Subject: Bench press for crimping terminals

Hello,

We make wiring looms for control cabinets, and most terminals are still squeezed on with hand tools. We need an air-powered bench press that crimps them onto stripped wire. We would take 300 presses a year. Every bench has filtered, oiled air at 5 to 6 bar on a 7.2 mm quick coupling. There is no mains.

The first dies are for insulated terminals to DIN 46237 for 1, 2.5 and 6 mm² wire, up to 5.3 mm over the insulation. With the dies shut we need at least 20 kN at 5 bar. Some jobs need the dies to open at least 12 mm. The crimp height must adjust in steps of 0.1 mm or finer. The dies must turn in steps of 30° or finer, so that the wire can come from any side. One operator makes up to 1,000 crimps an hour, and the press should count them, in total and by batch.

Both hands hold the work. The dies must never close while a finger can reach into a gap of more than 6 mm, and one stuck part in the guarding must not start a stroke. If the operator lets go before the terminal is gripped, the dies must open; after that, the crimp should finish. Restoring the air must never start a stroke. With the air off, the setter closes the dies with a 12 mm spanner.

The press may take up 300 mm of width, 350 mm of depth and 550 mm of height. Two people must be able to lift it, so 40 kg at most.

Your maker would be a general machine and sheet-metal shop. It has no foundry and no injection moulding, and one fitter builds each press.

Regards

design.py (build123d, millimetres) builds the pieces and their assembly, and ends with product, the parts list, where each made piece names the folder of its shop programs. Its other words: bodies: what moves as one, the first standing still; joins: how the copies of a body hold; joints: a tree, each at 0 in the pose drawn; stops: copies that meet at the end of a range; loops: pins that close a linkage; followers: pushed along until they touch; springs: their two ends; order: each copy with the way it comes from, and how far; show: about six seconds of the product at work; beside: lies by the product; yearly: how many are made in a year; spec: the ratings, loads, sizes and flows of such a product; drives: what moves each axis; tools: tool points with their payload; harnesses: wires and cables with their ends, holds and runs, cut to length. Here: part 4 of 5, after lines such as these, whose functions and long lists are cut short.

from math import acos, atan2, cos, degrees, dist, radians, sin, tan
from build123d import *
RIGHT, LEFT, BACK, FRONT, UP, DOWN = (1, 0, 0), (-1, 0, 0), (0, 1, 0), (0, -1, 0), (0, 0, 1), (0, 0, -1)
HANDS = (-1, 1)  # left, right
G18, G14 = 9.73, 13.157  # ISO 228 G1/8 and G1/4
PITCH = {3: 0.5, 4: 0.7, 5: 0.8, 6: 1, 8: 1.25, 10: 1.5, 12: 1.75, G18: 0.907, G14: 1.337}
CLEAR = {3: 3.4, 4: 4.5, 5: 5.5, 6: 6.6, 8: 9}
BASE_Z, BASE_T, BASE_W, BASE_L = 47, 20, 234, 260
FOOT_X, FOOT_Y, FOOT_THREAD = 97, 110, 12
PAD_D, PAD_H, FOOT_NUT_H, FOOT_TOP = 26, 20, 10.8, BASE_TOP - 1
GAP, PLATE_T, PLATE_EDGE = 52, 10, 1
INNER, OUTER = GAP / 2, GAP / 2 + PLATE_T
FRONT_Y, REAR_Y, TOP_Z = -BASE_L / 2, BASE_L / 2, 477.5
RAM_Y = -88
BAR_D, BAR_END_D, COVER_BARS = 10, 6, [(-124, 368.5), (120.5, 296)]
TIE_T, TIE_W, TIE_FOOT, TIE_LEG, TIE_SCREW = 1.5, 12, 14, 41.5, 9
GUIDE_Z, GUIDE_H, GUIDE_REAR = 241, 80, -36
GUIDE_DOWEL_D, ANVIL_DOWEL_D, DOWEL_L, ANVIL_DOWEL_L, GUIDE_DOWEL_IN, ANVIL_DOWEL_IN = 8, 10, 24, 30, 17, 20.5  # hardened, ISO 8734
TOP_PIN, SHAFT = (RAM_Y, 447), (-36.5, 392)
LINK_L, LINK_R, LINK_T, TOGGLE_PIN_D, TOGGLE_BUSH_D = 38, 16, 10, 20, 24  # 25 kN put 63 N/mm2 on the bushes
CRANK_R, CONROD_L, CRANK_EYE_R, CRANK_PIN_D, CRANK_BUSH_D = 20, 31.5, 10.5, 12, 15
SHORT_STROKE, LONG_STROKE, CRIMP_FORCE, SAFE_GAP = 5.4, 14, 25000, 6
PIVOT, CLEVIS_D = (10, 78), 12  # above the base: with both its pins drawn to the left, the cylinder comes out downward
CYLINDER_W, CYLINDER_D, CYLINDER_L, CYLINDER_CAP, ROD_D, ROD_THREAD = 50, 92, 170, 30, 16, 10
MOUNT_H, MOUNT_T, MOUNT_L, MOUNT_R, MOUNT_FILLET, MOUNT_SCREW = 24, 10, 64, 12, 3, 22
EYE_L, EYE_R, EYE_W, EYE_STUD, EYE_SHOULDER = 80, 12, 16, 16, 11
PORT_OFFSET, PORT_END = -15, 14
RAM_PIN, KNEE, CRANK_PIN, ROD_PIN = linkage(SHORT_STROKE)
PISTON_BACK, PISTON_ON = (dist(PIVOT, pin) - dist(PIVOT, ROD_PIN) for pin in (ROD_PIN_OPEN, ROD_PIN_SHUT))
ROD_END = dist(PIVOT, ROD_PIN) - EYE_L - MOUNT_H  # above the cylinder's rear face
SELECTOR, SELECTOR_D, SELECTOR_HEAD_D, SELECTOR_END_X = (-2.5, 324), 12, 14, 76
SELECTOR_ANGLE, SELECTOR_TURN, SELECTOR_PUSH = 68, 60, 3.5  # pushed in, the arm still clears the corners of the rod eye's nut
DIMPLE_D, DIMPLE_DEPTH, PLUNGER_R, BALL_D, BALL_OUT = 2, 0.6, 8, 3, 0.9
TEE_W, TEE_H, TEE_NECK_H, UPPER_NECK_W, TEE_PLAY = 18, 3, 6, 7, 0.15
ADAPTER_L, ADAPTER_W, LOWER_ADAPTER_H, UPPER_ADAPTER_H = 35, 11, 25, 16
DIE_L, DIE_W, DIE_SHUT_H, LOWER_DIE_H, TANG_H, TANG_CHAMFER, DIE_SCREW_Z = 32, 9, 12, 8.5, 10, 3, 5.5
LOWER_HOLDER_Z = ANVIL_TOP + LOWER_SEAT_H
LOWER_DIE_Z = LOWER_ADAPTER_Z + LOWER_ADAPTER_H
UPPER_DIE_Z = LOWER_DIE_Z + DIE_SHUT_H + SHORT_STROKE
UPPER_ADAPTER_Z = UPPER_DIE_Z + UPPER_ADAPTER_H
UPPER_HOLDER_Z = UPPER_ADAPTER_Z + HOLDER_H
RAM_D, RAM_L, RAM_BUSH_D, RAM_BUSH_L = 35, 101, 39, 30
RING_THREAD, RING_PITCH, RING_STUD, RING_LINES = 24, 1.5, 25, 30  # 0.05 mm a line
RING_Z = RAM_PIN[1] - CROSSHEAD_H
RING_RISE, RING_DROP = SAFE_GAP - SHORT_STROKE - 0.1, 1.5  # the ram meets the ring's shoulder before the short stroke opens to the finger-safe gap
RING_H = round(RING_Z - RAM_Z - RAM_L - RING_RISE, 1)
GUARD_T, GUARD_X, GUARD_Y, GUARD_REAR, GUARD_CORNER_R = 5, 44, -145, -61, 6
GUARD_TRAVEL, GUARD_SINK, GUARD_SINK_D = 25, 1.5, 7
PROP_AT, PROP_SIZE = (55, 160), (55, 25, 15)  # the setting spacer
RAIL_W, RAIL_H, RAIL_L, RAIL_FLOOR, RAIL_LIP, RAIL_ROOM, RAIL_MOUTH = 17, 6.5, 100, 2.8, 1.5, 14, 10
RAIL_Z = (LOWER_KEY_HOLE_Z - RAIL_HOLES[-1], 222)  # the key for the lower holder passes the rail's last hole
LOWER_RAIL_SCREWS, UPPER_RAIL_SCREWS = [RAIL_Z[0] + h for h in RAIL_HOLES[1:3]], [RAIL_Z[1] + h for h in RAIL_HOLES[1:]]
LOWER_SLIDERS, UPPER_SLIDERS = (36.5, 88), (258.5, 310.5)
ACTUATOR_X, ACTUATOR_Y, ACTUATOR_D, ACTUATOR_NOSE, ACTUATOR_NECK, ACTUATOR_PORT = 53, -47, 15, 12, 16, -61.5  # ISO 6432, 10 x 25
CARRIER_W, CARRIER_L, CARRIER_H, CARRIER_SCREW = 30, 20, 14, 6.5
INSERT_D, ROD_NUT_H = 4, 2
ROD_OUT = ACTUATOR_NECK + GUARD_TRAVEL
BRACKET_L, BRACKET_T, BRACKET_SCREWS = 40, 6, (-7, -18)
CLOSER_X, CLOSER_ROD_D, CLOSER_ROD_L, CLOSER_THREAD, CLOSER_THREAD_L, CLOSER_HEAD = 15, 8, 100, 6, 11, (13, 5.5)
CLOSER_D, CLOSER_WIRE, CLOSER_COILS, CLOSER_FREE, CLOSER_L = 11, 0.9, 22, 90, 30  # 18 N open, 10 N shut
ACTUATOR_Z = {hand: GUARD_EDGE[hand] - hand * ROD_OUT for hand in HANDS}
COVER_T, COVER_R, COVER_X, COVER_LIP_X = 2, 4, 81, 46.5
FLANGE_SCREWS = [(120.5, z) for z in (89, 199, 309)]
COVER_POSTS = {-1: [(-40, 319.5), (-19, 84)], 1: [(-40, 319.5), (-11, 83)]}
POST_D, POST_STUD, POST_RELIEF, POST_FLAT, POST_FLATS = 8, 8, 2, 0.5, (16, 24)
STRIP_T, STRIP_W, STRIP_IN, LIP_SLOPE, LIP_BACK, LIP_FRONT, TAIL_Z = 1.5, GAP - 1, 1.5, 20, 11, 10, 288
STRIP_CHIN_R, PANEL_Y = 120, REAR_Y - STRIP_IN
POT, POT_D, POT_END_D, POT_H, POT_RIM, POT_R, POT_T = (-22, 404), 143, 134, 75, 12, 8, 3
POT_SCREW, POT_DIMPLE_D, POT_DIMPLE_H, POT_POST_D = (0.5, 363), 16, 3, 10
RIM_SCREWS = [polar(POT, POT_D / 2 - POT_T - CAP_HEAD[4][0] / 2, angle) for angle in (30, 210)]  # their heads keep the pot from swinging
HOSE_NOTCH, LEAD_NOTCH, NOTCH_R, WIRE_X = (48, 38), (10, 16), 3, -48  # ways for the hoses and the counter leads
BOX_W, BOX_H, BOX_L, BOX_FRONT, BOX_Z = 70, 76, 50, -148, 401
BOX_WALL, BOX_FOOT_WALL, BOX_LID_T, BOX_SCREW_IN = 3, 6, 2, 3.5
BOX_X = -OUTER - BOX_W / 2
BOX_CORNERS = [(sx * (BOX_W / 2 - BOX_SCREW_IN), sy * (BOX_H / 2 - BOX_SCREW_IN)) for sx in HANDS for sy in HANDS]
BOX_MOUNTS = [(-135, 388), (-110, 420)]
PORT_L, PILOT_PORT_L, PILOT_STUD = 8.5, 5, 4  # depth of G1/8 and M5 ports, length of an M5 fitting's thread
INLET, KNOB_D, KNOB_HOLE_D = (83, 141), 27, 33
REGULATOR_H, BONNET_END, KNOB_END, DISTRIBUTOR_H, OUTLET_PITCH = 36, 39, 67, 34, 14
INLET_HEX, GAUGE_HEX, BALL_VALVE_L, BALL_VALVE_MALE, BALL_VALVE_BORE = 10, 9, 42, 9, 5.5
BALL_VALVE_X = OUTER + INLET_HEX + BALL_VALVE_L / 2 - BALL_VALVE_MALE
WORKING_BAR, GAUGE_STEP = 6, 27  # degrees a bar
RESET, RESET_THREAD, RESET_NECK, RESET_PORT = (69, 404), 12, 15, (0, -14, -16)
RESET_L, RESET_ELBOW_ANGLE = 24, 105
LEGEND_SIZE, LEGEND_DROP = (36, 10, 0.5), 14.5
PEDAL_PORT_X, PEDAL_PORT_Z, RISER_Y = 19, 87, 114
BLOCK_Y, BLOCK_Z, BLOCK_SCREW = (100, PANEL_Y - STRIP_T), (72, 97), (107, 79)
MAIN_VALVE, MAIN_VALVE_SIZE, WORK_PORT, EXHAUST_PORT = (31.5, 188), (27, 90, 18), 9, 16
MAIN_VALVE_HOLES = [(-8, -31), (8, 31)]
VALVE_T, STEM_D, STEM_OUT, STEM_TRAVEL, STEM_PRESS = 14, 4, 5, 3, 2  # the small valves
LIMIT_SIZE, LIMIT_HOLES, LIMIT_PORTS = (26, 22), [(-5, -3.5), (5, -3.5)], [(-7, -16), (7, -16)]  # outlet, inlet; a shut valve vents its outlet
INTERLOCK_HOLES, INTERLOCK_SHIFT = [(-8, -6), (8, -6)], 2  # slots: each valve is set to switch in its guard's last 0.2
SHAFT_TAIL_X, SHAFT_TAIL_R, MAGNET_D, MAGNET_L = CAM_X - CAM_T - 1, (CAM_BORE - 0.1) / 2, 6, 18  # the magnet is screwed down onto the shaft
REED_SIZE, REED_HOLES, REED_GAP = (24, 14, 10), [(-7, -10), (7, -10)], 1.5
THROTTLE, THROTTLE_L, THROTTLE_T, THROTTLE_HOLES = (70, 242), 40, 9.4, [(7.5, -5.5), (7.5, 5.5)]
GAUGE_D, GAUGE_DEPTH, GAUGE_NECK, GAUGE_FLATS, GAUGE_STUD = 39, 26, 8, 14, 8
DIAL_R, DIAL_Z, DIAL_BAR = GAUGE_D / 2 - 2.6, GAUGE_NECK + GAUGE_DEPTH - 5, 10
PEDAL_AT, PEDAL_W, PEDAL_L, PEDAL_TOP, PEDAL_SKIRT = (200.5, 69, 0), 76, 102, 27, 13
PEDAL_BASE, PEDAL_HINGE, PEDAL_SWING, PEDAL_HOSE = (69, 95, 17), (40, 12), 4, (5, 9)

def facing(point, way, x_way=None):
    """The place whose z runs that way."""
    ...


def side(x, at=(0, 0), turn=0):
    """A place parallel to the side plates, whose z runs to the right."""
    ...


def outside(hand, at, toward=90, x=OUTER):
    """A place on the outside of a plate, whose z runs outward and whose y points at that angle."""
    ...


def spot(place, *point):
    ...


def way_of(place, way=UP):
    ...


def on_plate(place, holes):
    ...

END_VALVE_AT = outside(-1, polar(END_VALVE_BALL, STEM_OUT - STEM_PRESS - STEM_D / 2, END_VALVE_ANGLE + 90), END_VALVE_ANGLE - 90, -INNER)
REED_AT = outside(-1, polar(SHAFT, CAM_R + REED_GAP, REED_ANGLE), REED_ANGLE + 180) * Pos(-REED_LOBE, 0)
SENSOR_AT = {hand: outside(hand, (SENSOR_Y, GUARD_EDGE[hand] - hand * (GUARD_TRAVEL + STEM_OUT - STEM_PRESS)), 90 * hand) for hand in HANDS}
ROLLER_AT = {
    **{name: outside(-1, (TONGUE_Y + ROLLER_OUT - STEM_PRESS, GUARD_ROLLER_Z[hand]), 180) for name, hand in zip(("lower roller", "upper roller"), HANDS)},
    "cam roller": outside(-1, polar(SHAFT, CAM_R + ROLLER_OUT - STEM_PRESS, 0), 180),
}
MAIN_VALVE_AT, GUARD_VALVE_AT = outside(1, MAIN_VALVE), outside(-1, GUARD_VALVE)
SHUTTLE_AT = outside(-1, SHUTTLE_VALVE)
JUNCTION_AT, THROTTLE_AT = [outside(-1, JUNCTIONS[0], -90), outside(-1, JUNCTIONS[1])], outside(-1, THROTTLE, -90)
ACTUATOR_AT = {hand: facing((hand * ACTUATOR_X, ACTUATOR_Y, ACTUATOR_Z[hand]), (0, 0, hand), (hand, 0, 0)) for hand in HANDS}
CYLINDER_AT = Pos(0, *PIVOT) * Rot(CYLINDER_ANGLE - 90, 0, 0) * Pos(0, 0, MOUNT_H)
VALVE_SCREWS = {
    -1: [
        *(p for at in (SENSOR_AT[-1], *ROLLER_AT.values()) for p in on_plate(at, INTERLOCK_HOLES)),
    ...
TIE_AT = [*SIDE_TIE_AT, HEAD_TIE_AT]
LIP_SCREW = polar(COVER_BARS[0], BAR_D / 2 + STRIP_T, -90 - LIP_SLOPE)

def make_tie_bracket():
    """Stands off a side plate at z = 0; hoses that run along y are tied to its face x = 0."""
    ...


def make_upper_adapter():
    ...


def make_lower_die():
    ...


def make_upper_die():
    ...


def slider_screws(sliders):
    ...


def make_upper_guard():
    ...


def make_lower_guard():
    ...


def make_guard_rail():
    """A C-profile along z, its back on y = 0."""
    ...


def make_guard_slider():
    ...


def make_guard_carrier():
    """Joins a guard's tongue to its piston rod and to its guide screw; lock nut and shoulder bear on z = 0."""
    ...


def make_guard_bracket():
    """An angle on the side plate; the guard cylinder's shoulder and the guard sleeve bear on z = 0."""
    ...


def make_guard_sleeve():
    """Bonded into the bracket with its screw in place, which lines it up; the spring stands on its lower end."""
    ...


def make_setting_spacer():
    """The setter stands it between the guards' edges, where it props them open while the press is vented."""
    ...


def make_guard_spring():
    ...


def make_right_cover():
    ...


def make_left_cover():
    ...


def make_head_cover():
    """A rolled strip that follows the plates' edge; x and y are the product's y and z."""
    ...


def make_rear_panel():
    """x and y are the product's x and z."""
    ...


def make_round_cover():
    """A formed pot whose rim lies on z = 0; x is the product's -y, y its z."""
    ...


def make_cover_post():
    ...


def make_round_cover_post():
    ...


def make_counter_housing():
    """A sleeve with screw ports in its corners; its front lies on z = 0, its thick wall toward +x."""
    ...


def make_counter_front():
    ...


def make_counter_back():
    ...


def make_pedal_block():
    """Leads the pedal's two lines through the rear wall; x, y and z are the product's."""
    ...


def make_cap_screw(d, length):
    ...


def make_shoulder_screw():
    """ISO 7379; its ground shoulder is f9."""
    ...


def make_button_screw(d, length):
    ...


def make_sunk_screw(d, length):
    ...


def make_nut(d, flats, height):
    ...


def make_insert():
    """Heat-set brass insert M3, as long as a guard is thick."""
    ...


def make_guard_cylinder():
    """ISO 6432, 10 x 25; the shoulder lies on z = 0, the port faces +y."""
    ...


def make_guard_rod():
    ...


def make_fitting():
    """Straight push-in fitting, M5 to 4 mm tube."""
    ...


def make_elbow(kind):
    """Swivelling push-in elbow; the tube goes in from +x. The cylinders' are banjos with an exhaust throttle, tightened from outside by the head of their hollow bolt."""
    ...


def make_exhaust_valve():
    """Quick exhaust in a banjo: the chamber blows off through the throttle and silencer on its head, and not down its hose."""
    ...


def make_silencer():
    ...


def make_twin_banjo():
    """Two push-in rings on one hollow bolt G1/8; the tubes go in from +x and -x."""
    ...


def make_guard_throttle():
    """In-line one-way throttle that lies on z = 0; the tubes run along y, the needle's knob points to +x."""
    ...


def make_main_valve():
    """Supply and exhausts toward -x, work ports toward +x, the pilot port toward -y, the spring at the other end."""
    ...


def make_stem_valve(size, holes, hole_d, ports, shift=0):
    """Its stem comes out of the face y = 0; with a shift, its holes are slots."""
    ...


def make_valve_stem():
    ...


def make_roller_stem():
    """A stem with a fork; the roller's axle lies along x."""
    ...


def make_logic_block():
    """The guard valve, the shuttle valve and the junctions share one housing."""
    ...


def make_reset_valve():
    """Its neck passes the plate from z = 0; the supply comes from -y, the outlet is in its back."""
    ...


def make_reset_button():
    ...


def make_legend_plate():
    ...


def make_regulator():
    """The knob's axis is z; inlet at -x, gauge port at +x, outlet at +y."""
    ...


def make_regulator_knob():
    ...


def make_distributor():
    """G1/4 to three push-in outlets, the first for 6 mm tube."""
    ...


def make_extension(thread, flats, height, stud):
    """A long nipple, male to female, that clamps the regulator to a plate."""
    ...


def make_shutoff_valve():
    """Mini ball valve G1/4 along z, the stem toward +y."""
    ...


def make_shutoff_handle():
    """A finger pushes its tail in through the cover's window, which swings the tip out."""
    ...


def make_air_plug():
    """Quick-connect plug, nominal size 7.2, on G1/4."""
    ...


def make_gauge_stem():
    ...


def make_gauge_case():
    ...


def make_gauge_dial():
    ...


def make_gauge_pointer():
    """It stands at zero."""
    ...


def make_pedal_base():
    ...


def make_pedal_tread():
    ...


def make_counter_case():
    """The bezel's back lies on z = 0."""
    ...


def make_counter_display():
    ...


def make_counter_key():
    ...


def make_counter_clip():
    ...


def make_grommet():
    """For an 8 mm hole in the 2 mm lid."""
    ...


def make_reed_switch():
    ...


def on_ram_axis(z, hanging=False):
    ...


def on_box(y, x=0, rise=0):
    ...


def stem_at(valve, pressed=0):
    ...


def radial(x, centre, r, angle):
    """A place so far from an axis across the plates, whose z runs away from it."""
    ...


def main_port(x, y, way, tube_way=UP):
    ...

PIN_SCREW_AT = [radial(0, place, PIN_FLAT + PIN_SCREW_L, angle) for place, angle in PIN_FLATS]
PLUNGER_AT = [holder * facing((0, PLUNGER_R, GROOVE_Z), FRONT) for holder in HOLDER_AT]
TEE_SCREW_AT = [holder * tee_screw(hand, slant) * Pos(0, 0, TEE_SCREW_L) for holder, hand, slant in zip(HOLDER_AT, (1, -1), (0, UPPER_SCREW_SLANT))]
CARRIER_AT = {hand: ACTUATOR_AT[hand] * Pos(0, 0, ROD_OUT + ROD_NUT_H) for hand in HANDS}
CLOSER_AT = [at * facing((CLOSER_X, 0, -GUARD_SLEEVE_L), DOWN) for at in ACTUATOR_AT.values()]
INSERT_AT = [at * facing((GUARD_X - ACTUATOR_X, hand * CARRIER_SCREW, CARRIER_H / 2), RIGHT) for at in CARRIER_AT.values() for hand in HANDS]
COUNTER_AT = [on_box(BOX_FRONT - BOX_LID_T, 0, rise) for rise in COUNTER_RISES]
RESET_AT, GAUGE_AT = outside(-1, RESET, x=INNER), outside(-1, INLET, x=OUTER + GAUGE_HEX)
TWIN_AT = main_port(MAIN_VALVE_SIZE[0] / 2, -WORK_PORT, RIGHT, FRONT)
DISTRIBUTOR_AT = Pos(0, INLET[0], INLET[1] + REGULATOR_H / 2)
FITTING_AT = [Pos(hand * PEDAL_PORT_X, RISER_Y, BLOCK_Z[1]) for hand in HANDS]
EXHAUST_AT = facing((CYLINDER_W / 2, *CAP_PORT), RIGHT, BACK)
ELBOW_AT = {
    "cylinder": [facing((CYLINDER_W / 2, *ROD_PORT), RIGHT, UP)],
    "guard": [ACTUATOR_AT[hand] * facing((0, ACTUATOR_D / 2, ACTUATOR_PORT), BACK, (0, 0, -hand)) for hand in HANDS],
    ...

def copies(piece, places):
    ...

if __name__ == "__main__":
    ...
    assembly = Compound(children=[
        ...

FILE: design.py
        on_ram_axis(UPPER_ADAPTER_Z, True) * make_upper_adapter(),  # Upper adapter-1
        on_ram_axis(LOWER_DIE_Z) * make_lower_die(),  # Lower die-1
        on_ram_axis(UPPER_DIE_Z, True) * make_upper_die(),  # Upper die-1
        *copies(make_sunk_screw(4, 10), [side((ADAPTER_W - TEE_PLAY) / 2, (RAM_Y, z)) for z in (LOWER_DIE_Z - DIE_SCREW_Z, UPPER_DIE_Z + DIE_SCREW_Z)]),  # Die screw

        make_lower_guard(),  # Lower guard-1
        make_upper_guard(),  # Upper guard-1
        *copies(make_guard_rail(), [Pos(0, FRONT_Y, z) for z in RAIL_Z]),  # Guard rail
        *copies(make_sunk_screw(3, 10), [facing((0, FRONT_Y - RAIL_FLOOR, z), FRONT) for z in LOWER_RAIL_SCREWS + UPPER_RAIL_SCREWS]),  # Rail screw
        *copies(make_guard_slider(), [Pos(0, FRONT_Y, z) for z in LOWER_SLIDERS + UPPER_SLIDERS]),  # Guard slider

        *copies(make_cap_screw(3, 10), [facing((0, GUARD_Y + GUARD_SINK, z), FRONT) for z in slider_screws(LOWER_SLIDERS + UPPER_SLIDERS)]),  # Slider screw
        *copies(make_guard_bracket(), ACTUATOR_AT.values()),  # Guard bracket
        *copies(make_button_screw(4, 12), [outside(hand, (ACTUATOR_Y, ACTUATOR_Z[hand] + hand * z), x=OUTER + BRACKET_T) for hand in HANDS for z in BRACKET_SCREWS]),  # Bracket screw
        *copies(make_guard_cylinder(), ACTUATOR_AT.values()),  # Guard cylinder
        *copies(make_guard_rod(), ACTUATOR_AT.values()),  # Guard rod
        *copies(make_nut(ACTUATOR_NOSE, 18, 6), [at * Pos(0, 0, BRACKET_T) for at in ACTUATOR_AT.values()]),  # Nose nut
        *copies(make_guard_carrier(), CARRIER_AT.values()),  # Guard carrier
        *copies(make_nut(4, 7, ROD_NUT_H), [at * Pos(0, 0, -ROD_NUT_H) for at in CARRIER_AT.values()]),  # Rod nut
        *copies(make_insert(), INSERT_AT),  # Guard insert
        *copies(make_cap_screw(3, CARRIER_W + GUARD_T), [at * Pos(0, 0, CARRIER_W) for at in INSERT_AT]),  # Carrier screw
        *copies(make_guard_sleeve(), [at * Pos(CLOSER_X, 0) for at in ACTUATOR_AT.values()]),  # Guard sleeve
        *copies(make_guard_spring(), CLOSER_AT),  # Guard spring
        *copies(make_shoulder_screw(), [at * Pos(0, 0, CLOSER_L) for at in CLOSER_AT]),  # Guard spring screw
        Pos(*PROP_AT) * make_setting_spacer(),  # Setting spacer-1

        facing((0, *INLET), BACK, LEFT) * make_regulator(),  # Regulator-1
        facing((0, *INLET), BACK, LEFT) * make_regulator_knob(),  # Regulator knob-1
        outside(1, INLET) * make_extension(G14, 17, INLET_HEX, 20),  # Inlet nipple-1
        side(BALL_VALVE_X, INLET) * make_shutoff_valve(),  # Shut-off valve-1
        Pos(BALL_VALVE_X, *INLET) * make_shutoff_handle(),  # Shut-off handle-1
        side(BALL_VALVE_X + BALL_VALVE_L / 2, INLET) * make_air_plug(),  # Air plug-1
        outside(-1, INLET) * make_extension(G18, 14, GAUGE_HEX, 18),  # Gauge nipple-1
        GAUGE_AT * make_gauge_stem(),  # Gauge stem-1
        GAUGE_AT * make_gauge_case(),  # Gauge case-1
        GAUGE_AT * make_gauge_dial(),  # Gauge dial-1
        GAUGE_AT * Rot(0, 0, -GAUGE_STEP * WORKING_BAR) * make_gauge_pointer(),  # Gauge pointer-1
        DISTRIBUTOR_AT * make_distributor(),  # Distributor-1
        make_pedal_block(),  # Pedal block-1
        *copies(make_sunk_screw(5, 20), [outside(hand, BLOCK_SCREW) for hand in HANDS]),  # Pedal block screw
        *copies(make_fitting(), FITTING_AT),  # Straight fitting
        *copies(make_tie_bracket(), TIE_AT),  # Tie bracket
        *copies(make_button_screw(4, 6), [at * Pos(TIE_SCREW, 0, TIE_T) for at in TIE_AT]),  # Tie bracket screw
        RESET_AT * make_reset_valve(),  # Reset valve-1
        RESET_AT * make_reset_button(),  # Reset button-1
        outside(-1, RESET, 0) * make_nut(RESET_THREAD, 15, 3),  # Reset nut-1
        outside(-1, RESET) * Pos(0, -LEGEND_DROP) * make_legend_plate(),  # Legend plate-1
        MAIN_VALVE_AT * make_main_valve(),  # Main valve-1
        *copies(make_cap_screw(3, 25), [MAIN_VALVE_AT * Pos(*p, MAIN_VALVE_SIZE[2]) for p in MAIN_VALVE_HOLES]),  # Main valve screw
        *copies(make_silencer(), [main_port(-MAIN_VALVE_SIZE[0] / 2, hand * EXHAUST_PORT, LEFT) for hand in HANDS]),  # Silencer
        *copies(make_elbow("valve"), ELBOW_AT["valve"]),  # Valve elbow
        *copies(make_elbow("pilot"), ELBOW_AT["pilot"]),  # Pilot elbow
        *copies(make_elbow("cylinder"), ELBOW_AT["cylinder"]),  # Cylinder elbow
        *copies(make_elbow("guard"), ELBOW_AT["guard"]),  # Guard elbow
        EXHAUST_AT * make_exhaust_valve(),  # Quick exhaust valve-1
        TWIN_AT * make_twin_banjo(),  # Twin banjo-1
        THROTTLE_AT * make_guard_throttle(),  # Guard throttle-1
        *copies(make_cap_screw(3, 16), [THROTTLE_AT * Pos(*p, THROTTLE_T) for p in THROTTLE_HOLES]),  # Throttle screw
        END_VALVE_AT * make_stem_valve(LIMIT_SIZE, LIMIT_HOLES, 4, LIMIT_PORTS),  # End valve-1
        stem_at(END_VALVE_AT) * make_valve_stem(),  # End valve stem-1
        *copies(make_button_screw(4, 20), [outside(1, p) for p in on_plate(END_VALVE_AT, LIMIT_HOLES)]),  # End valve screw
        *copies(make_stem_valve(LIMIT_SIZE, INTERLOCK_HOLES, CLEAR[3], LIMIT_PORTS, INTERLOCK_SHIFT), SENSOR_AT.values()),  # Interlock valve
        *copies(make_valve_stem(), [stem_at(at) for at in SENSOR_AT.values()]),  # Interlock stem
        *copies(make_stem_valve(LIMIT_SIZE, INTERLOCK_HOLES, CLEAR[3], LIMIT_PORTS, INTERLOCK_SHIFT), ROLLER_AT.values()),  # Roller valve
        *copies(make_roller_stem(), [stem_at(at, STEM_PRESS) for at in ROLLER_AT.values()]),  # Roller stem
        GUARD_VALVE_AT * make_logic_block(),  # Guard valve-1
        SHUTTLE_AT * make_logic_block(),  # Shuttle valve-1
        *copies(make_logic_block(), JUNCTION_AT),  # Junction
        *copies(make_cap_screw(3, 20), [outside(hand, p, x=OUTER + VALVE_T) for hand in HANDS for p in VALVE_SCREWS[hand]]),  # Valve screw
        Pos(*PEDAL_AT) * make_pedal_base(),  # Pedal base-1
        Pos(*PEDAL_AT) * make_pedal_tread(),  # Pedal tread-1

        on_box(BOX_FRONT) * make_counter_housing(),  # Counter housing-1
        *copies(make_sunk_screw(4, 16), [side(-INNER, p) for p in BOX_MOUNTS]),  # Housing screw
        on_box(BOX_FRONT) * make_counter_front(),  # Counter front-1
        on_box(BOX_FRONT + BOX_L + BOX_LID_T) * make_counter_back(),  # Counter back-1
        *copies(make_cap_screw(3, 8), [on_box(BOX_FRONT - BOX_LID_T, *p) for p in BOX_CORNERS]),  # Front lid screw
        *copies(make_button_screw(3, 8), [on_box(BOX_FRONT + BOX_L + BOX_LID_T, *p) * Rot(180, 0, 0) for p in BOX_CORNERS]),  # Back lid screw
        *copies(make_counter_case(), COUNTER_AT),  # Counter
        *copies(make_counter_display(), COUNTER_AT),  # Counter display
        *copies(make_counter_key(), COUNTER_AT),  # Counter key
        *copies(make_counter_clip(), [at * Pos(0, 0, -BOX_LID_T) for at in COUNTER_AT]),  # Counter clip
        on_box(BOX_FRONT + BOX_L + BOX_LID_T, WIRE_X - BOX_X, POT[1] - BOX_Z) * make_grommet(),  # Grommet-1
        REED_AT * make_reed_switch(),  # Reed switch-1
        *copies(make_cap_screw(3, 16), [REED_AT * Pos(*p, REED_SIZE[2]) for p in REED_HOLES]),  # Reed screw

        make_left_cover(),  # Left cover-1
        make_right_cover(),  # Right cover-1
        *copies(make_cover_post(), [outside(hand, p) for hand in HANDS for p in COVER_POSTS[hand]]),  # Cover post
        *copies(make_button_screw(4, 8), [outside(hand, p, x=x) for hand in HANDS for x, places in ((COVER_X, COVER_POSTS[hand]), (OUTER + COVER_T, FLANGE_SCREWS)) for p in places]),  # Cover screw
        side(0) * make_head_cover(),  # Head cover-1
        facing((0, PANEL_Y, 0), FRONT, RIGHT) * make_rear_panel(),  # Rear panel-1
        *copies(make_button_screw(4, 10), [radial(0, LIP_SCREW, 0, -90 - LIP_SLOPE), *(facing((0, PANEL_Y, z), BACK) for z in (PEDAL_PORT_Z, COVER_BARS[1][1]))]),  # Panel screw
        outside(-1, POT) * make_round_cover(),  # Round cover-1
        *copies(make_cap_screw(4, 8), [outside(-1, p) for p in RIM_SCREWS]),  # Rim screw
        outside(-1, POT_SCREW) * make_round_cover_post(),  # Round cover post-1
        outside(-1, POT_SCREW, x=OUTER + POT_H - POT_DIMPLE_H) * make_button_screw(5, 10),  # Round cover screw-1
    ])


# The product's data

GREY, GREEN, BLACK_STEEL = "#d4d3d5 paint", "#8fb81e paint", "blackened steel"


def made(name, material, finish, **more):
    return {name: {"folder": name.lower().replace(" ", "_"), "material": material, "finish": finish, **more}}


def unit(name, material, finish, grams, *threads):
    return {"bought": name, "material": material, "finish": finish, "grams": grams, **({"threads": list(threads)} if threads else {})}


def thread(is_male, d, start, way, length, pitch=None):
    return {"male": is_male, "d": d, "pitch": pitch or PITCH[d], "from": start, "to": tuple(Vector(start) + Vector(way) * length)}


def stud(d, length):
    return thread(True, d, (0, 0, 0), DOWN, length)


def bush(bore_d, d, length, grams):
    return unit(f"wrapped composite bush {bore_d} x {d} x {length}", "mild steel strip with sintered bronze and PTFE lining", "tin-plated steel", grams)


def solid_bush(bore_d, d, length, grams):
    return unit(f"solid bush ISO 4379 {bore_d} x {d} x {length}, graphite-plugged, 100 N/mm2 oscillating", "high-strength bearing bronze CuZn25Al5", "bronze", grams)


def hardened_dowel(d, length, grams):
    return unit(f"hardened dowel pin {d} m6 x {length}, steel, ISO 8734", "hardened steel, 60 HRC", "ground steel", grams)


def each(name, *numbers):
    return [f"{name}-{n}" for n in numbers]


def span(name, first, last):
    return each(name, *range(first, last + 1))


def guard_fittings(n):
    """What moves with a guard."""
    pairs = [copy for name in ("Guard slider", "Guard insert", "Carrier screw") for copy in each(name, 2 * n - 1, 2 * n)]
    single = [f"{name}-{n}" for name in ("Guard rod", "Rod nut", "Guard carrier", "Guard spring screw")]
    return [*single, *pairs, *span("Slider screw", 4 * n - 3, 4 * n)]


def put(what, way=None, travel=40):
    return {"put": [what] if isinstance(what, str) else what, **({"from": way, "travel": travel} if way else {})}


def group(name, *steps):
    return {"group": name, "steps": list(steps)}


def hinge(name, on, moves, at, axis=RIGHT, **more):
    return {"name": name, "type": "hinge", "on": on, "moves": moves, "at": at if len(at) == 3 else (0, *at), "axis": axis, **more}


def slide(name, on, moves, at, axis, travel, **more):
    return {"name": name, "type": "slide", "on": on, "moves": moves, "at": at, "axis": axis, "range": travel, **more}


def stem_slide(name, valve, pressed=0):
    return slide(name, "frame", name, spot(stem_at(valve)), way_of(valve, FRONT), [-pressed, STEM_TRAVEL - pressed])


FLAT_CYLINDER = "flat air cylinder 63 x 80, double-acting, oval piston, elastic buffers, G1/8, 1870 N at 6 bar"
GUARD_CYLINDER = "round air cylinder 10 x 25, single-acting, elastic buffers, return spring 4 N, 41 N at 6 bar"
NEEDLE_BEARING = "full-complement drawn cup needle bearing HN1612, 16 x 22 x 12"
FOOT = "levelling foot M12 x 50 with rubber pad 26"
DETENT = "ball plunger M5 x 12, slot, steel, 6 to 12 N"
REGULATOR = "air pressure regulator G1/4, relieving, with return flow, 0.5 to 6 bar, with locking knob"
SHUT_OFF = "mini ball valve G1/4, male to female, venting its outlet when shut, wing handle, 15 bar"
GAUGE = "back-entry pressure gauge 40, 0 to 10 bar, G1/8"
RESET_VALVE = "3/2 push-button air valve, open at rest, spring return, panel neck M12 x 1, inlet 4 mm push-in, outlet M5, 8 bar"
END_VALVE = "3/2 stem-operated spool valve for air, open at rest, spring return, tapped M4, 4 mm push-in, 8 bar"
INTERLOCK_VALVE = "3/2 stem-operated air valve, light action 1 N, switches at 1.8 of 3 mm, spring return, 4 mm push-in, 8 bar"
ROLLER_VALVE = "3/2 roller-plunger spool valve for air, open at rest, light action 2 N, switches at 1 of 3 mm, spring return, 4 mm push-in, 8 bar"
FOOT_VALVE = "3/2 foot valve, spring return, 4 mm push-in, 8 bar"
COUNTER = "LCD pulse counter 48 x 24, 8 digits, built-in 3.6 V lithium cell, contact input"
VALVE_W, VALVE_L, VALVE_MID = MAIN_VALVE_SIZE[0] / 2, MAIN_VALVE_SIZE[1] / 2, MAIN_VALVE_SIZE[2] / 2

PIECES = {
    **made("Left plate", "structural steel S355", GREY, threads=[thread(False, d, (*p, 0), UP, PLATE_T) for p, d in zip([*COVER_POSTS[-1], POT_SCREW], (4, 4, 6))]),
    **made("Right plate", "structural steel S355", GREY, threads=[thread(False, 4, (*p, 0), UP, PLATE_T) for p in COVER_POSTS[1]]),
    **made("Base wing", "aluminium 6061-T6", GREY, threads=[thread(False, FOOT_THREAD, (FOOT_X - OUTER, y, 0), UP, BASE_T) for y in (-FOOT_Y, FOOT_Y)]),
    **made("Spacer", "free-cutting steel 11SMnPb30", "zinc steel"),
    **made("Nose stub", "free-cutting steel 11SMnPb30", "zinc steel"),
    **made("Cover bar", "free-cutting steel 11SMnPb30", "zinc steel"),
    **made("Tie bracket", "steel DC01", "zinc steel"),
    **made("Guide block", "aluminium 6061-T6", "aluminium"),
    **made("Anvil block", "steel C45", BLACK_STEEL),
    **made("Rod eye", "steel C45", BLACK_STEEL),
    **made("Cylinder mount", "aluminium 6061-T6", "aluminium"),
    **made("Main shaft", "case-hardening steel 16MnCr5", "ground steel"),
    **made("Lever cheek", "steel C45", BLACK_STEEL),
    **made("Lever pin", "case-hardening steel 16MnCr5", "ground steel"),
    **made("Bearing sleeve", "steel C45", BLACK_STEEL),
    **made("Connecting link", "alloy steel 42CrMo4", BLACK_STEEL),
    **made("Toggle link", "alloy steel 42CrMo4", BLACK_STEEL),
    **made("Toggle fork", "alloy steel 42CrMo4", BLACK_STEEL),
    **made("Toggle pin", "alloy steel 42CrMo4", "ground steel"),
    **made("Top pin", "alloy steel 42CrMo4", "ground steel"),
    **made("Pivot pin", "alloy steel 42CrMo4", "ground steel"),
    **made("Stop pin", "case-hardening steel 16MnCr5", "ground steel"),
    **made("Index pin", "steel C45", "zinc steel"),
    **made("Top sleeve", "free-cutting steel 11SMnPb30", BLACK_STEEL),
    **made("Switch cam", "acetal (POM)", "black plastic"),
    **made("Selector shaft", "steel C45", "zinc steel"),
    **made("Stroke stop", "alloy steel 42CrMo4", BLACK_STEEL),
    **made("Selector spring", "spring steel", "spring steel"),
    **made("Crosshead", "alloy steel 42CrMo4", BLACK_STEEL),
    **made("Adjusting ring", "alloy steel 42CrMo4", BLACK_STEEL, threads=[thread(True, RING_THREAD, (0, 0, -RING_H - 3), DOWN, RING_STUD - 3, RING_PITCH)]),
    **made("Ram", "alloy steel 42CrMo4", "ground steel", threads=[thread(False, RING_THREAD, (0, 0, RAM_L), DOWN, RING_STUD + 2, RING_PITCH)]),
    **made("Ram key pin", "alloy steel 42CrMo4", "ground steel"),
    **made("Wiper plate", "mild steel S235", BLACK_STEEL),
    **made("Lower seat", "alloy steel 42CrMo4", BLACK_STEEL),
    **made("Upper seat", "alloy steel 42CrMo4", BLACK_STEEL),
    **made("Lower holder", "alloy steel 42CrMo4", BLACK_STEEL),
    **made("Upper holder", "alloy steel 42CrMo4", BLACK_STEEL),
    **made("Lower adapter", "alloy steel 42CrMo4", BLACK_STEEL),
    **made("Upper adapter", "alloy steel 42CrMo4", BLACK_STEEL),
    **made("Lower die", "tool steel O1", BLACK_STEEL),  # the dies' tapped tangs are drawn back to 40 HRC after hardening
    **made("Upper die", "tool steel O1", BLACK_STEEL),
    **made("Lower guard", "PC", "clear"),
    **made("Upper guard", "PC", "clear"),
    **made("Guard rail", "aluminium 6063-T6", "aluminium"),
    **made("Guard slider", "acetal (POM)", "#eadfbe plastic"),
    **made("Guard bracket", "aluminium 6061-T6", "aluminium"),
    **made("Guard carrier", "aluminium 6061-T6", "aluminium"),
    **made("Guard sleeve", "bronze CuSn12", "bronze"),
    **made("Setting spacer", "acetal (POM)", "light grey plastic"),
    **made("Pedal block", "aluminium 6061-T6", "aluminium"),
    **made("Counter housing", "aluminium 6063-T6", "#bdbab8 paint"),
    **made("Counter front", "aluminium 5052-H32", "#c6c3c1 paint"),
    **made("Counter back", "aluminium 5052-H32", "#c6c3c1 paint"),
    **made("Left cover", "steel DC01", GREEN),
    **made("Right cover", "steel DC01", GREEN),
    **made("Head cover", "steel DC01", GREEN),
    **made("Rear panel", "steel DC01", GREEN),
    **made("Round cover", "ABS", "black plastic"),
    **made("Cover post", "free-cutting steel 11SMnPb30", BLACK_STEEL, threads=[thread(True, 4, (0, 0, -2), DOWN, POST_STUD - 2)]),
    **made("Round cover post", "free-cutting steel 11SMnPb30", BLACK_STEEL, threads=[thread(True, 6, (0, 0, -2), DOWN, POST_STUD - 2)]),
    **made("Guard spring", "spring steel", "spring steel"),
    **made("Rod pin", "alloy steel 42CrMo4", "ground steel"),
    **made("Guide bridge", "steel C45", BLACK_STEEL),
    **made("Crosshead gib", "bronze CuSn12", "bronze"),

    **{name: {"bought": size} for name, size in {
        "Selector stop": "ISO2338 6x20", "Seat pin": "ISO2338 3x8", "Guard insert": "INSERT M3x5",
    }.items()},
    **{name: {"bought": size, "finish": "zinc steel"} for name, size in {
        "Wing screw": "ISO10642 M8x30", "Foot nut": "ISO4032 M12", "Spacer screw": "ISO4762 M8x20", "Block screw": "ISO10642 M8x25",
        "Rail screw": "ISO10642 M3x10", "Slider screw": "ISO4762 M3x10", "Nose nut": "ISO4035 M12x1.25", "Pedal block screw": "ISO10642 M5x20",
        "Main valve screw": "ISO4762 M3x25", "End valve screw": "ISO7380 M4x20", "Valve screw": "ISO4762 M3x20", "Housing screw": "ISO10642 M4x16",
        "Back lid screw": "ISO7380 M3x8", "Reed screw": "ISO4762 M3x16", "Rod nut": "ISO4035 M4", "Eye nut": "ISO4035 M10",
        "Throttle screw": "ISO4762 M3x16", "Rim screw": "ISO4762 M4x8",
    }.items()},
    **{name: {"bought": size, "finish": BLACK_STEEL} for name, size in {
        "Mount screw": "ISO4762 M8x25", "Pin screw": "ISO4026 M5x6", "Cam screw": "ISO4026 M5x16", "Seat screw": "ISO4762 M6x16",
        "Ring screw": "ISO4026 M5x16", "Holder screw": "ISO4026 M5x12", "Adapter screw": "ISO4026 M5x12", "Die screw": "ISO10642 M4x10",
        "Stub screw": "ISO4762 M8x20", "Wiper screw": "ISO4762 M4x10", "Bracket screw": "ISO7380 M4x12", "Carrier screw": "ISO4762 M3x35",
        "Cover screw": "ISO7380 M4x8", "Panel screw": "ISO7380 M4x10", "Round cover screw": "ISO7380 M5x10", "Key pin screw": "ISO4026 M10x10",
        "Gib screw": "ISO4762 M4x20", "E-clip": "DIN6799 9", "Tie bracket screw": "ISO7380 M4x6", "Front lid screw": "ISO4762 M3x8",
    }.items()},

    "Guard spring screw": unit(
        "shoulder screw ISO 7379 8 x 100, M6, 12.9", "alloy steel, shoulder ground", "ground steel", 47, thread(True, CLOSER_THREAD, (0, 0, -CLOSER_ROD_L), DOWN, CLOSER_THREAD_L),
    ),
    "Guide dowel": hardened_dowel(GUIDE_DOWEL_D, DOWEL_L, 9.5),
    "Bridge dowel": hardened_dowel(GUIDE_DOWEL_D, DOWEL_L, 9.5),
    "Anvil dowel": hardened_dowel(ANVIL_DOWEL_D, ANVIL_DOWEL_L, 18.5),
    "Selector pin": unit("slotted spring pin ISO 8752 4 x 24, heavy duty, 11.24 kN", "spring steel", "oiled spring steel", 1.4),
    "Adapter stop pin": unit("slotted spring pin ISO 8752 3 x 12, heavy duty, 6.32 kN", "spring steel", "oiled spring steel", 0.4),
    "Foot pad": unit(FOOT, "rubber NBR", "black rubber", 10),
    "Foot stud": unit(FOOT, "mild steel", "zinc steel", 55, thread(True, FOOT_THREAD, (0, 0, FOOT_TOP), DOWN, 40)),
    "Cylinder body": unit(
        FLAT_CYLINDER, "aluminium", "black paint", 1350, *(thread(False, 8, (0, hand * MOUNT_SCREW, 0), UP, 18) for hand in HANDS),
        *(thread(False, G18, (CYLINDER_W / 2, PORT_OFFSET, z), LEFT, PORT_L) for z in (PORT_END, CYLINDER_L - PORT_END)),
    ),
    "Piston rod": unit(FLAT_CYLINDER, "stainless steel", "chrome", 400, thread(False, ROD_THREAD, (0, 0, ROD_END), DOWN, EYE_STUD + 4)),
    "Cylinder bush": bush(12, 14, 15, 4.6),
    "Crank bush": solid_bush(CRANK_PIN_D, CRANK_BUSH_D, LINK_T, 4.5),
    "Toggle bush": solid_bush(TOGGLE_PIN_D, TOGGLE_BUSH_D, LINK_T, 10),
    "Ram bush": bush(RAM_D, RAM_BUSH_D, RAM_BUSH_L, 52),
    "Ram wiper": unit("felt ring DIN 5419 for a 35 shaft, oiled", "felt", "grey felt", 1.4),
    "Shaft key": unit("parallel key DIN6885 A 5 x 5 x 10, steel C45", "steel C45", "bright steel", 1.8),
    "Thrust washer": unit("thrust washer 16 x 30 x 1.5, oil-impregnated", "sintered bronze", "bronze", 5),
    "Needle cup": unit(NEEDLE_BEARING, "case-hardened sheet steel", "bright steel", 6.6),
    "Needle cage": unit(NEEDLE_BEARING, "bearing steel 100Cr6", "bright steel", 6.8),
    "Detent body": unit(DETENT, "mild steel", BLACK_STEEL, 1.4, stud(5, 12)),
    "Detent ball": unit(DETENT, "hardened steel", "hardened steel", 0.11),
    "Guard cylinder": unit(
        GUARD_CYLINDER, "stainless steel 304 and aluminium", "aluminium", 35,
        thread(True, ACTUATOR_NOSE, (0, 0, 0), UP, 12, 1.25), thread(False, 5, (0, ACTUATOR_D / 2, ACTUATOR_PORT), FRONT, PILOT_PORT_L),
    ),
    "Guard rod": unit(GUARD_CYLINDER, "stainless steel", "chrome", 10.5, thread(True, 4, (0, 0, ROD_OUT), UP, 12)),
    "Regulator": unit(
        REGULATOR, "aluminium", "dark grey paint", 150,
        thread(False, G14, (-INNER, 0, 0), RIGHT, 12.5), thread(False, G18, (INNER, 0, 0), LEFT, 9), thread(False, G14, (0, REGULATOR_H / 2, 0), FRONT, 11),
    ),
    "Regulator knob": unit(REGULATOR, "acetal (POM)", "black plastic", 15),
    "Inlet nipple": unit("long extension nipple G1/4, male to female, 16 bar", "brass", "nickel", 22, stud(G14, 20), thread(False, G14, (0, 0, INLET_HEX), DOWN, 9.2)),
    "Gauge nipple": unit("long extension nipple G1/8, male to female, 16 bar", "brass", "nickel", 14, stud(G18, 18), thread(False, G18, (0, 0, GAUGE_HEX), DOWN, 8.2)),
    "Shut-off valve": unit(
        SHUT_OFF, "brass", "nickel", 62,
        thread(True, G14, (0, 0, -BALL_VALVE_L / 2), UP, BALL_VALVE_MALE), thread(False, G14, (0, 0, BALL_VALVE_L / 2), DOWN, BALL_VALVE_MALE),
    ),
    "Shut-off handle": unit(SHUT_OFF, "aluminium", "black paint", 7),
    "Air plug": unit("quick-connect air plug NW 7.2, G1/4 male, 16 bar", "brass", "brass", 24, stud(G14, 8.5)),
    "Gauge stem": unit(GAUGE, "brass", "brass", 23, stud(G18, GAUGE_STUD)),
    "Gauge case": unit(GAUGE, "mild steel S235", "black paint", 47),
    "Gauge dial": unit(GAUGE, "aluminium", "white paint", 1.5),
    "Gauge pointer": unit(GAUGE, "aluminium", "black paint", 0.15),
    "Distributor": unit("push-in distributor G1/4 to one 6 mm and two 4 mm tubes, 10 bar", "PBT and brass", "black plastic", 35, stud(G14, 8)),
    "Straight fitting": unit("push-in pneumatic fitting M5, 4 mm tube, straight, 10 bar", "brass", "nickel", 7.7, stud(5, PILOT_STUD)),
    "Pilot elbow": unit("push-in elbow M5, 4 mm tube, swivelling, 10 bar", "brass and PBT", "black plastic", 5.2, stud(5, PILOT_STUD)),
    "Valve elbow": unit("push-in elbow G1/8, 6 mm tube, swivelling, 10 bar", "brass and PBT", "black plastic", 13, stud(G18, 6)),
    "Cylinder elbow": unit("long push-in banjo elbow G1/8, 6 mm tube, swivelling, with exhaust throttle in its hollow bolt, 10 bar", "brass and PBT", "black plastic", 20, stud(G18, 6)),
    "Guard elbow": unit("push-in banjo elbow M5, 4 mm tube, swivelling, with fine exhaust throttle in its hollow bolt, 10 bar", "brass and PBT", "black plastic", 8, stud(5, PILOT_STUD)),
    "Quick exhaust valve": unit("quick exhaust air valve G1/8, banjo, 6 mm push-in, with exhaust throttle and silencer, 10 bar", "brass and PBT", "black plastic", 28, stud(G18, 6)),
    "Twin banjo": unit("double hollow bolt G1/8 with push-in banjo rings for 6 mm and 4 mm tube, 10 bar", "brass", "nickel", 42, stud(G18, 6)),
    "Guard throttle": unit("in-line one-way air throttle with locking needle, 4 mm push-in, 10 bar", "brass and PBT", "black plastic", 7),
    "Silencer": unit("flat sintered silencer G1/8", "brass", "brass", 7, stud(G18, 6)),
    "Reset valve": unit(
        RESET_VALVE, "aluminium", "aluminium", 38,
        thread(True, RESET_THREAD, (0, 0, 0), UP, RESET_NECK, 1), thread(False, 5, (0, 0, -RESET_L), UP, PILOT_PORT_L),
    ),
    "Reset button": unit(RESET_VALVE, "stainless steel", "chrome", 4),
    "Reset nut": unit("panel nut M12 x 1, 15 across flats", "brass", "nickel", 2, thread(False, RESET_THREAD, (0, 0, 0), UP, 3, 1)),
    "Legend plate": unit("self-adhesive legend plate 36 x 10 for a push button", "aluminium", "aluminium", 0.5),
    "Main valve": unit(
        "5/2 air valve G1/8, air pilot M5, spring return, 8 bar", "aluminium", "aluminium", 110,
        *(thread(False, G18, (-VALVE_W, y, VALVE_MID), RIGHT, PORT_L) for y in (-EXHAUST_PORT, 0, EXHAUST_PORT)),
        *(thread(False, G18, (VALVE_W, hand * WORK_PORT, VALVE_MID), LEFT, PORT_L) for hand in HANDS),
        thread(False, 5, (0, -VALVE_L, VALVE_MID), BACK, 6),
    ),
    "End valve": unit(END_VALVE, "aluminium", "black paint", 20, *(thread(False, 4, (*p, 0), UP, VALVE_T) for p in LIMIT_HOLES)),
    "End valve stem": unit(END_VALVE, "hardened steel", "chrome", 1.5),
    "Interlock valve": unit(INTERLOCK_VALVE, "aluminium", "black paint", 20),
    "Interlock stem": unit(INTERLOCK_VALVE, "hardened steel", "chrome", 1.5),
    "Roller valve": unit(ROLLER_VALVE, "aluminium", "black paint", 20),
    "Roller stem": unit(ROLLER_VALVE, "hardened steel", "chrome", 5.1),
    "Guard valve": unit("3/2 air-piloted valve, open at rest, 4 mm push-in, 8 bar", "aluminium", "black paint", 22),
    "Shuttle valve": unit("shuttle (OR) air valve, 4 mm push-in, 8 bar", "PA6-GF30", "black plastic", 12),
    "Junction": unit("three-way air junction block, 4 mm push-in, 10 bar", "PA6-GF30", "black plastic", 10),
    "Pedal base": unit(FOOT_VALVE, "PA6-GF30", "#2e292b plastic", 150),
    "Pedal tread": unit(FOOT_VALVE, "PA6-GF30", "#3a3536 plastic", 45),
    "Counter": unit(COUNTER, "PC", "#4a4a52 plastic", 45),
    "Counter display": unit(COUNTER, "glass", "#979868 plastic", 3),
    "Counter key": unit(COUNTER, "PC", "#c0281e plastic", 0.2),
    "Counter clip": unit("mounting clip for a 48 x 24 counter", "acetal (POM)", "black plastic", 3),
    "Grommet": unit("rubber grommet, hole 8, bore 5, groove 2", "rubber NBR", "black rubber", 0.3),
    "Magnet": unit("actuator magnet in a slotted brass screw M6 x 18", "brass", "brass", 3.5, stud(MAGNET_D, MAGNET_L)),
    "Reed switch": unit("reed switch, flat housing, normally open, 100 V 0.5 A, with two leads", "PA6-GF30", "black plastic", 6),
}

BODIES = {
    "frame": ["Left plate-1"],
    "cylinder": ["Cylinder body-1", "Cylinder mount-1", *each("Mount screw", 1, 2), *each("Cylinder bush", 1, 2), "Cylinder elbow-1", "Quick exhaust valve-1"],
    "piston": ["Piston rod-1", "Rod eye-1", "Eye nut-1", "Cylinder bush-3"],
    "lever": [
        "Main shaft-1", "Switch cam-1", "Cam screw-1", "Magnet-1", "Lever pin-1", "Rod pin-1", "E-clip-2",
        *(copy for name in ("Shaft key", "Lever cheek", "Thrust washer") for copy in each(name, 1, 2)),
    ],
    "connecting link": ["Connecting link-1", "Crank bush-1", "Toggle pin-1", "Pin screw-1"],
    "upper links": [*each("Toggle link", 1, 2), *span("Toggle bush", 1, 4)],
    "fork": ["Toggle fork-1", *each("Toggle bush", 5, 6), "Toggle pin-2", "Pin screw-2"],
    "crosshead": ["Crosshead-1", *each("Toggle bush", 7, 8)],
    "ring": ["Adjusting ring-1", *each("Ring screw", 1, 2)],
    "ram": ["Ram-1", "Upper seat-1", "Seat screw-2", "Seat pin-2", "Holder screw-2", "Detent body-2"],
    "lower holder": ["Lower holder-1", "Adapter stop pin-1", "Adapter screw-1", "Lower adapter-1", "Lower die-1", "Die screw-1"],
    "upper holder": ["Upper holder-1", "Adapter stop pin-2", "Adapter screw-2", "Upper adapter-1", "Upper die-1", "Die screw-2"],
    "lower detent": ["Detent ball-1"],
    "upper detent": ["Detent ball-2"],
    "selector": ["Selector shaft-1", "Stroke stop-1", "Selector pin-1"],
    "lower guard": ["Lower guard-1", *guard_fittings(1)],
    "upper guard": ["Upper guard-1", *guard_fittings(2)],
    "end valve": ["End valve stem-1"],
    "lower interlock": ["Interlock stem-1"],
    "upper interlock": ["Interlock stem-2"],
    **{name: [f"Roller stem-{n}"] for n, name in enumerate(ROLLER_AT, 1)},
    "reset": ["Reset button-1"],
    "shut-off": ["Shut-off handle-1"],
    "regulator": ["Regulator knob-1"],
    "gauge": ["Gauge pointer-1"],
    "pedal": ["Pedal tread-1"],
}

PRESSED = [
    *zip(span("Toggle bush", 1, 8), [*each("Toggle link", 1, 1, 2, 2), *each("Toggle fork", 1, 1), *each("Crosshead", 1, 1)]), ("Crank bush-1", "Connecting link-1"),
    *zip(span("Cylinder bush", 1, 3), ["Cylinder mount-1", "Cylinder mount-1", "Rod eye-1"]),
    *(("Lever pin-1", cheek) for cheek in each("Lever cheek", 1, 2)), *((copy, "Guide bridge-1") for copy in span("Bridge dowel", 1, 4)),
    *((copy, "Guide block-1") for copy in [*span("Guide dowel", 1, 4), *each("Ram bush", 1, 2)]),
    *((copy, "Anvil block-1") for copy in [*span("Anvil dowel", 1, 4), "Seat pin-1"]),
    *((copy, "Left plate-1") for copy in ["Bearing sleeve-1", "Top pin-1"]),
    *((copy, "Right plate-1") for copy in ["Bearing sleeve-2", *each("Index pin", 1, 2), *each("Selector stop", 1, 2)]),
    *zip(each("Needle cup", 1, 2), each("Bearing sleeve", 1, 2)),
    *zip(span("Guard insert", 1, 4), [*each("Lower guard", 1, 1), *each("Upper guard", 1, 1)]),  # knurled and set hot
    ("Seat pin-2", "Ram-1"), ("Adapter stop pin-1", "Lower holder-1"), ("Adapter stop pin-2", "Upper holder-1"),
    ("Selector pin-1", "Stroke stop-1"), ("Selector pin-1", "Selector shaft-1"),
]

RING_RANGE = [round(360 * travel / RING_PITCH) for travel in (-RING_RISE, RING_DROP)]
LONG_STROKE_SET = {"selector.turn": SELECTOR_TURN}
JOINTS = [
    hinge("cylinder swing", "frame", "cylinder", PIVOT),
    slide("piston", "cylinder", "piston", spot(CYLINDER_AT, 0, 0, CYLINDER_L), way_of(CYLINDER_AT), [PISTON_BACK, PISTON_ON], after=LONG_STROKE_SET),
    hinge("shaft", "frame", "lever", SHAFT),
    hinge("crank pin", "lever", "connecting link", CRANK_PIN),
    hinge("top pin", "frame", "upper links", TOP_PIN),
    hinge("knee", "connecting link", "fork", KNEE),
    slide("ram", "frame", "ram", (0, RAM_Y, GUIDE_Z), DOWN, [SHORT_STROKE - LONG_STROKE, SHORT_STROKE], after=LONG_STROKE_SET),
    {
        "name": "crimp height", "type": "screw", "on": "ram", "moves": "ring", "at": (0, RAM_Y, RING_Z - RING_H), "axis": UP, "pitch": RING_PITCH,
        "range": RING_RANGE, "holds_by": ["Ring screw-1", "Crosshead-1"],
    },
    hinge("ring swivel", "ring", "crosshead", (0, RAM_Y, RING_Z), UP),
    hinge("lower holder", "frame", "lower holder", (0, RAM_Y, LOWER_HOLDER_Z), UP, holds_by=["Holder screw-1", "Lower holder-1"]),
    hinge("upper holder", "ram", "upper holder", (0, RAM_Y, UPPER_HOLDER_Z), UP, holds_by=["Holder screw-2", "Upper holder-1"]),
    slide("lower detent", "frame", "lower detent", spot(PLUNGER_AT[0]), BACK, [0, BALL_OUT]),
    slide("upper detent", "ram", "upper detent", spot(PLUNGER_AT[1]), BACK, [0, BALL_OUT]),
    {
        "name": "selector", "type": "turn-slide", "on": "frame", "moves": "selector", "at": (0, *SELECTOR), "axis": RIGHT,
        "range": {"slide": [-SELECTOR_PUSH, 0], "turn": [0, SELECTOR_TURN]}, "after": {"piston": PISTON_ON, "selector.slide": -SELECTOR_PUSH},
        "holds_by": ["Stroke stop-1", "Index pin-1"],
    },
    slide("lower guard", "frame", "lower guard", spot(CLOSER_AT[0]), UP, [0, GUARD_TRAVEL]),
    slide("upper guard", "frame", "upper guard", spot(CLOSER_AT[1]), DOWN, [0, GUARD_TRAVEL]),
    stem_slide("end valve", END_VALVE_AT),
    stem_slide("lower interlock", SENSOR_AT[-1]),
    stem_slide("upper interlock", SENSOR_AT[1]),
    *(stem_slide(name, valve, STEM_PRESS) for name, valve in ROLLER_AT.items()),
    slide("reset", "frame", "reset", (-OUTER, *RESET), RIGHT, [0, STEM_TRAVEL], holds_by=["Reset button-1", "Reset valve-1"]),  # its own spring returns it
    hinge("shut-off", "frame", "shut-off", (BALL_VALVE_X, *INLET), UP, range=[0, 90], holds_by=["Shut-off handle-1", "Shut-off valve-1"]),
    hinge("regulator", "frame", "regulator", (0, INLET[0] + BONNET_END, INLET[1]), BACK, holds_by=["Regulator knob-1", "Regulator-1"]),
    hinge(
        "gauge", "frame", "gauge", spot(GAUGE_AT, 0, 0, GAUGE_NECK + GAUGE_DEPTH),
        range=[GAUGE_STEP * (bar - WORKING_BAR) for bar in (0, DIAL_BAR)], holds_by="load",
    ),
    hinge("pedal", "frame", "pedal", spot(Pos(*PEDAL_AT), 0, *PEDAL_HINGE), range=[0, PEDAL_SWING], holds_by=["Pedal tread-1", "Pedal base-1"]),  # sprung, on its own loose base
]


def bushed(name, copy, n):
    return group(name, put(copy), put(f"Toggle bush-{2 * n - 1}", LEFT), put(f"Toggle bush-{2 * n}", RIGHT))


def bearing_steps(n, way):
    return [put(f"Bearing sleeve-{n}", way), put([f"Needle cup-{n}", f"Needle cage-{n}"], way)]


def pin_screw(n):
    return put(f"Pin screw-{n}", way_of(PIN_SCREW_AT[n - 1]), 20)


def wing_steps(n, hand):
    steps = [put(f"Base wing-{n}", (hand, 0, 0)), put(span("Wing screw", 4 * n - 3, 4 * n), (-hand, 0, 0))]
    for k in (2 * n - 1, 2 * n):
        steps += [group(f"foot {k}", put([f"Foot pad-{k}", f"Foot stud-{k}"]), put(f"Foot nut-{k}", UP)), put(f"@foot {k}", DOWN)]
    return steps


def holder_steps(n, name, way):
    return [
        put(f"Seat pin-{n}", way, 12), put(f"{name} seat-1", way, 20), put(f"Seat screw-{n}", way),
        group(f"holder {n}", put(f"{name} holder-1"), put(f"Adapter stop pin-{n}", way)), put(f"@holder {n}", way, 20),
        put([f"Detent body-{n}", f"Detent ball-{n}"], BACK, 20), put(f"Holder screw-{n}", FRONT, 20),
    ]


def die_steps(n, name):
    return [put(f"{name} adapter-1", FRONT, 80), put(f"Adapter screw-{n}", way_of(TEE_SCREW_AT[n - 1])), put(f"{name} die-1", FRONT, 80), put(f"Die screw-{n}", RIGHT, 50)]


def guard_steps(n, name, hand, rail_screws):
    out = (hand, 0, 0)
    return [
        put(f"Guard bracket-{n}", out), put(each("Bracket screw", 2 * n - 1, 2 * n), out),
        {"put": [f"Guard cylinder-{n}", f"Guard rod-{n}"], "path": [(0, 0, -hand * 54), (hand * 60, 0, 0)]},
        *({"put": [f"{piece}-{n}"], "path": [(0, 0, hand * lift), (hand * 60, 0, 0)]} for piece, lift in (("Nose nut", 50), ("Rod nut", 14), ("Guard carrier", 14))),
        put(f"Guard rail-{n}", FRONT), put(rail_screws, FRONT),
        *({"put": [slider], "path": [(0, 0, -hand * 105), (0, -40, 0)]} for slider in each("Guard slider", 2 * n - 1, 2 * n)[::-hand]),
        group(f"guard {n}", put(f"{name} guard-1"), put(each("Guard insert", 2 * n - 1, 2 * n), out, 10)),
        put(f"@guard {n}", FRONT, 130), put(span("Slider screw", 4 * n - 3, 4 * n), FRONT), put(each("Carrier screw", 2 * n - 1, 2 * n), out),
        group(f"guide {n}", put(f"Guard spring screw-{n}"), *(put(f"{piece}-{n}", (0, 0, hand), CLOSER_ROD_L + 15) for piece in ("Guard spring", "Guard sleeve"))),
        {"put": [f"@guide {n}"], "path": [(0, 0, -hand * 56), (hand * 60, 0, 0)]},
    ]


def tie_brackets(*numbers):
    return [put(f"{name}-{n}", way_of(TIE_AT[n - 1])) for n in numbers for name in ("Tie bracket", "Tie bracket screw")]


def fitted(name, places, first=1):
    """Fittings, each screwed in along its own axis."""
    return [put(f"{name}-{n}", way_of(place), 10) for n, place in enumerate(places, first)]


# Pin, cam, seat, mount, gib, key pin and guard spring screws go in with thread-locking compound, G threads with sealant; needles, toggle, gib and guard guides are greased.
# Hoses are pushed through the plates or laid in from the open back, and only then tied.
ORDER = [
    put("Left plate-1"), *bearing_steps(1, RIGHT), put(["Stop pin-1", "Top pin-1"], RIGHT), *wing_steps(1, -1), *tie_brackets(1, 2, 8, 9, 10),
    group("counter box", put("Counter housing-1"), put("Counter back-1", BACK), put("Grommet-1", BACK), put(span("Back lid screw", 1, 4), BACK)),
    put("@counter box", LEFT), put(each("Housing screw", 1, 2), RIGHT),
    group("anvil", put("Anvil block-1"), put(each("Anvil dowel", 1, 2), LEFT), put(each("Anvil dowel", 3, 4), RIGHT), *holder_steps(1, "Lower", UP)),
    put("@anvil", RIGHT), put("Block screw-1", LEFT),
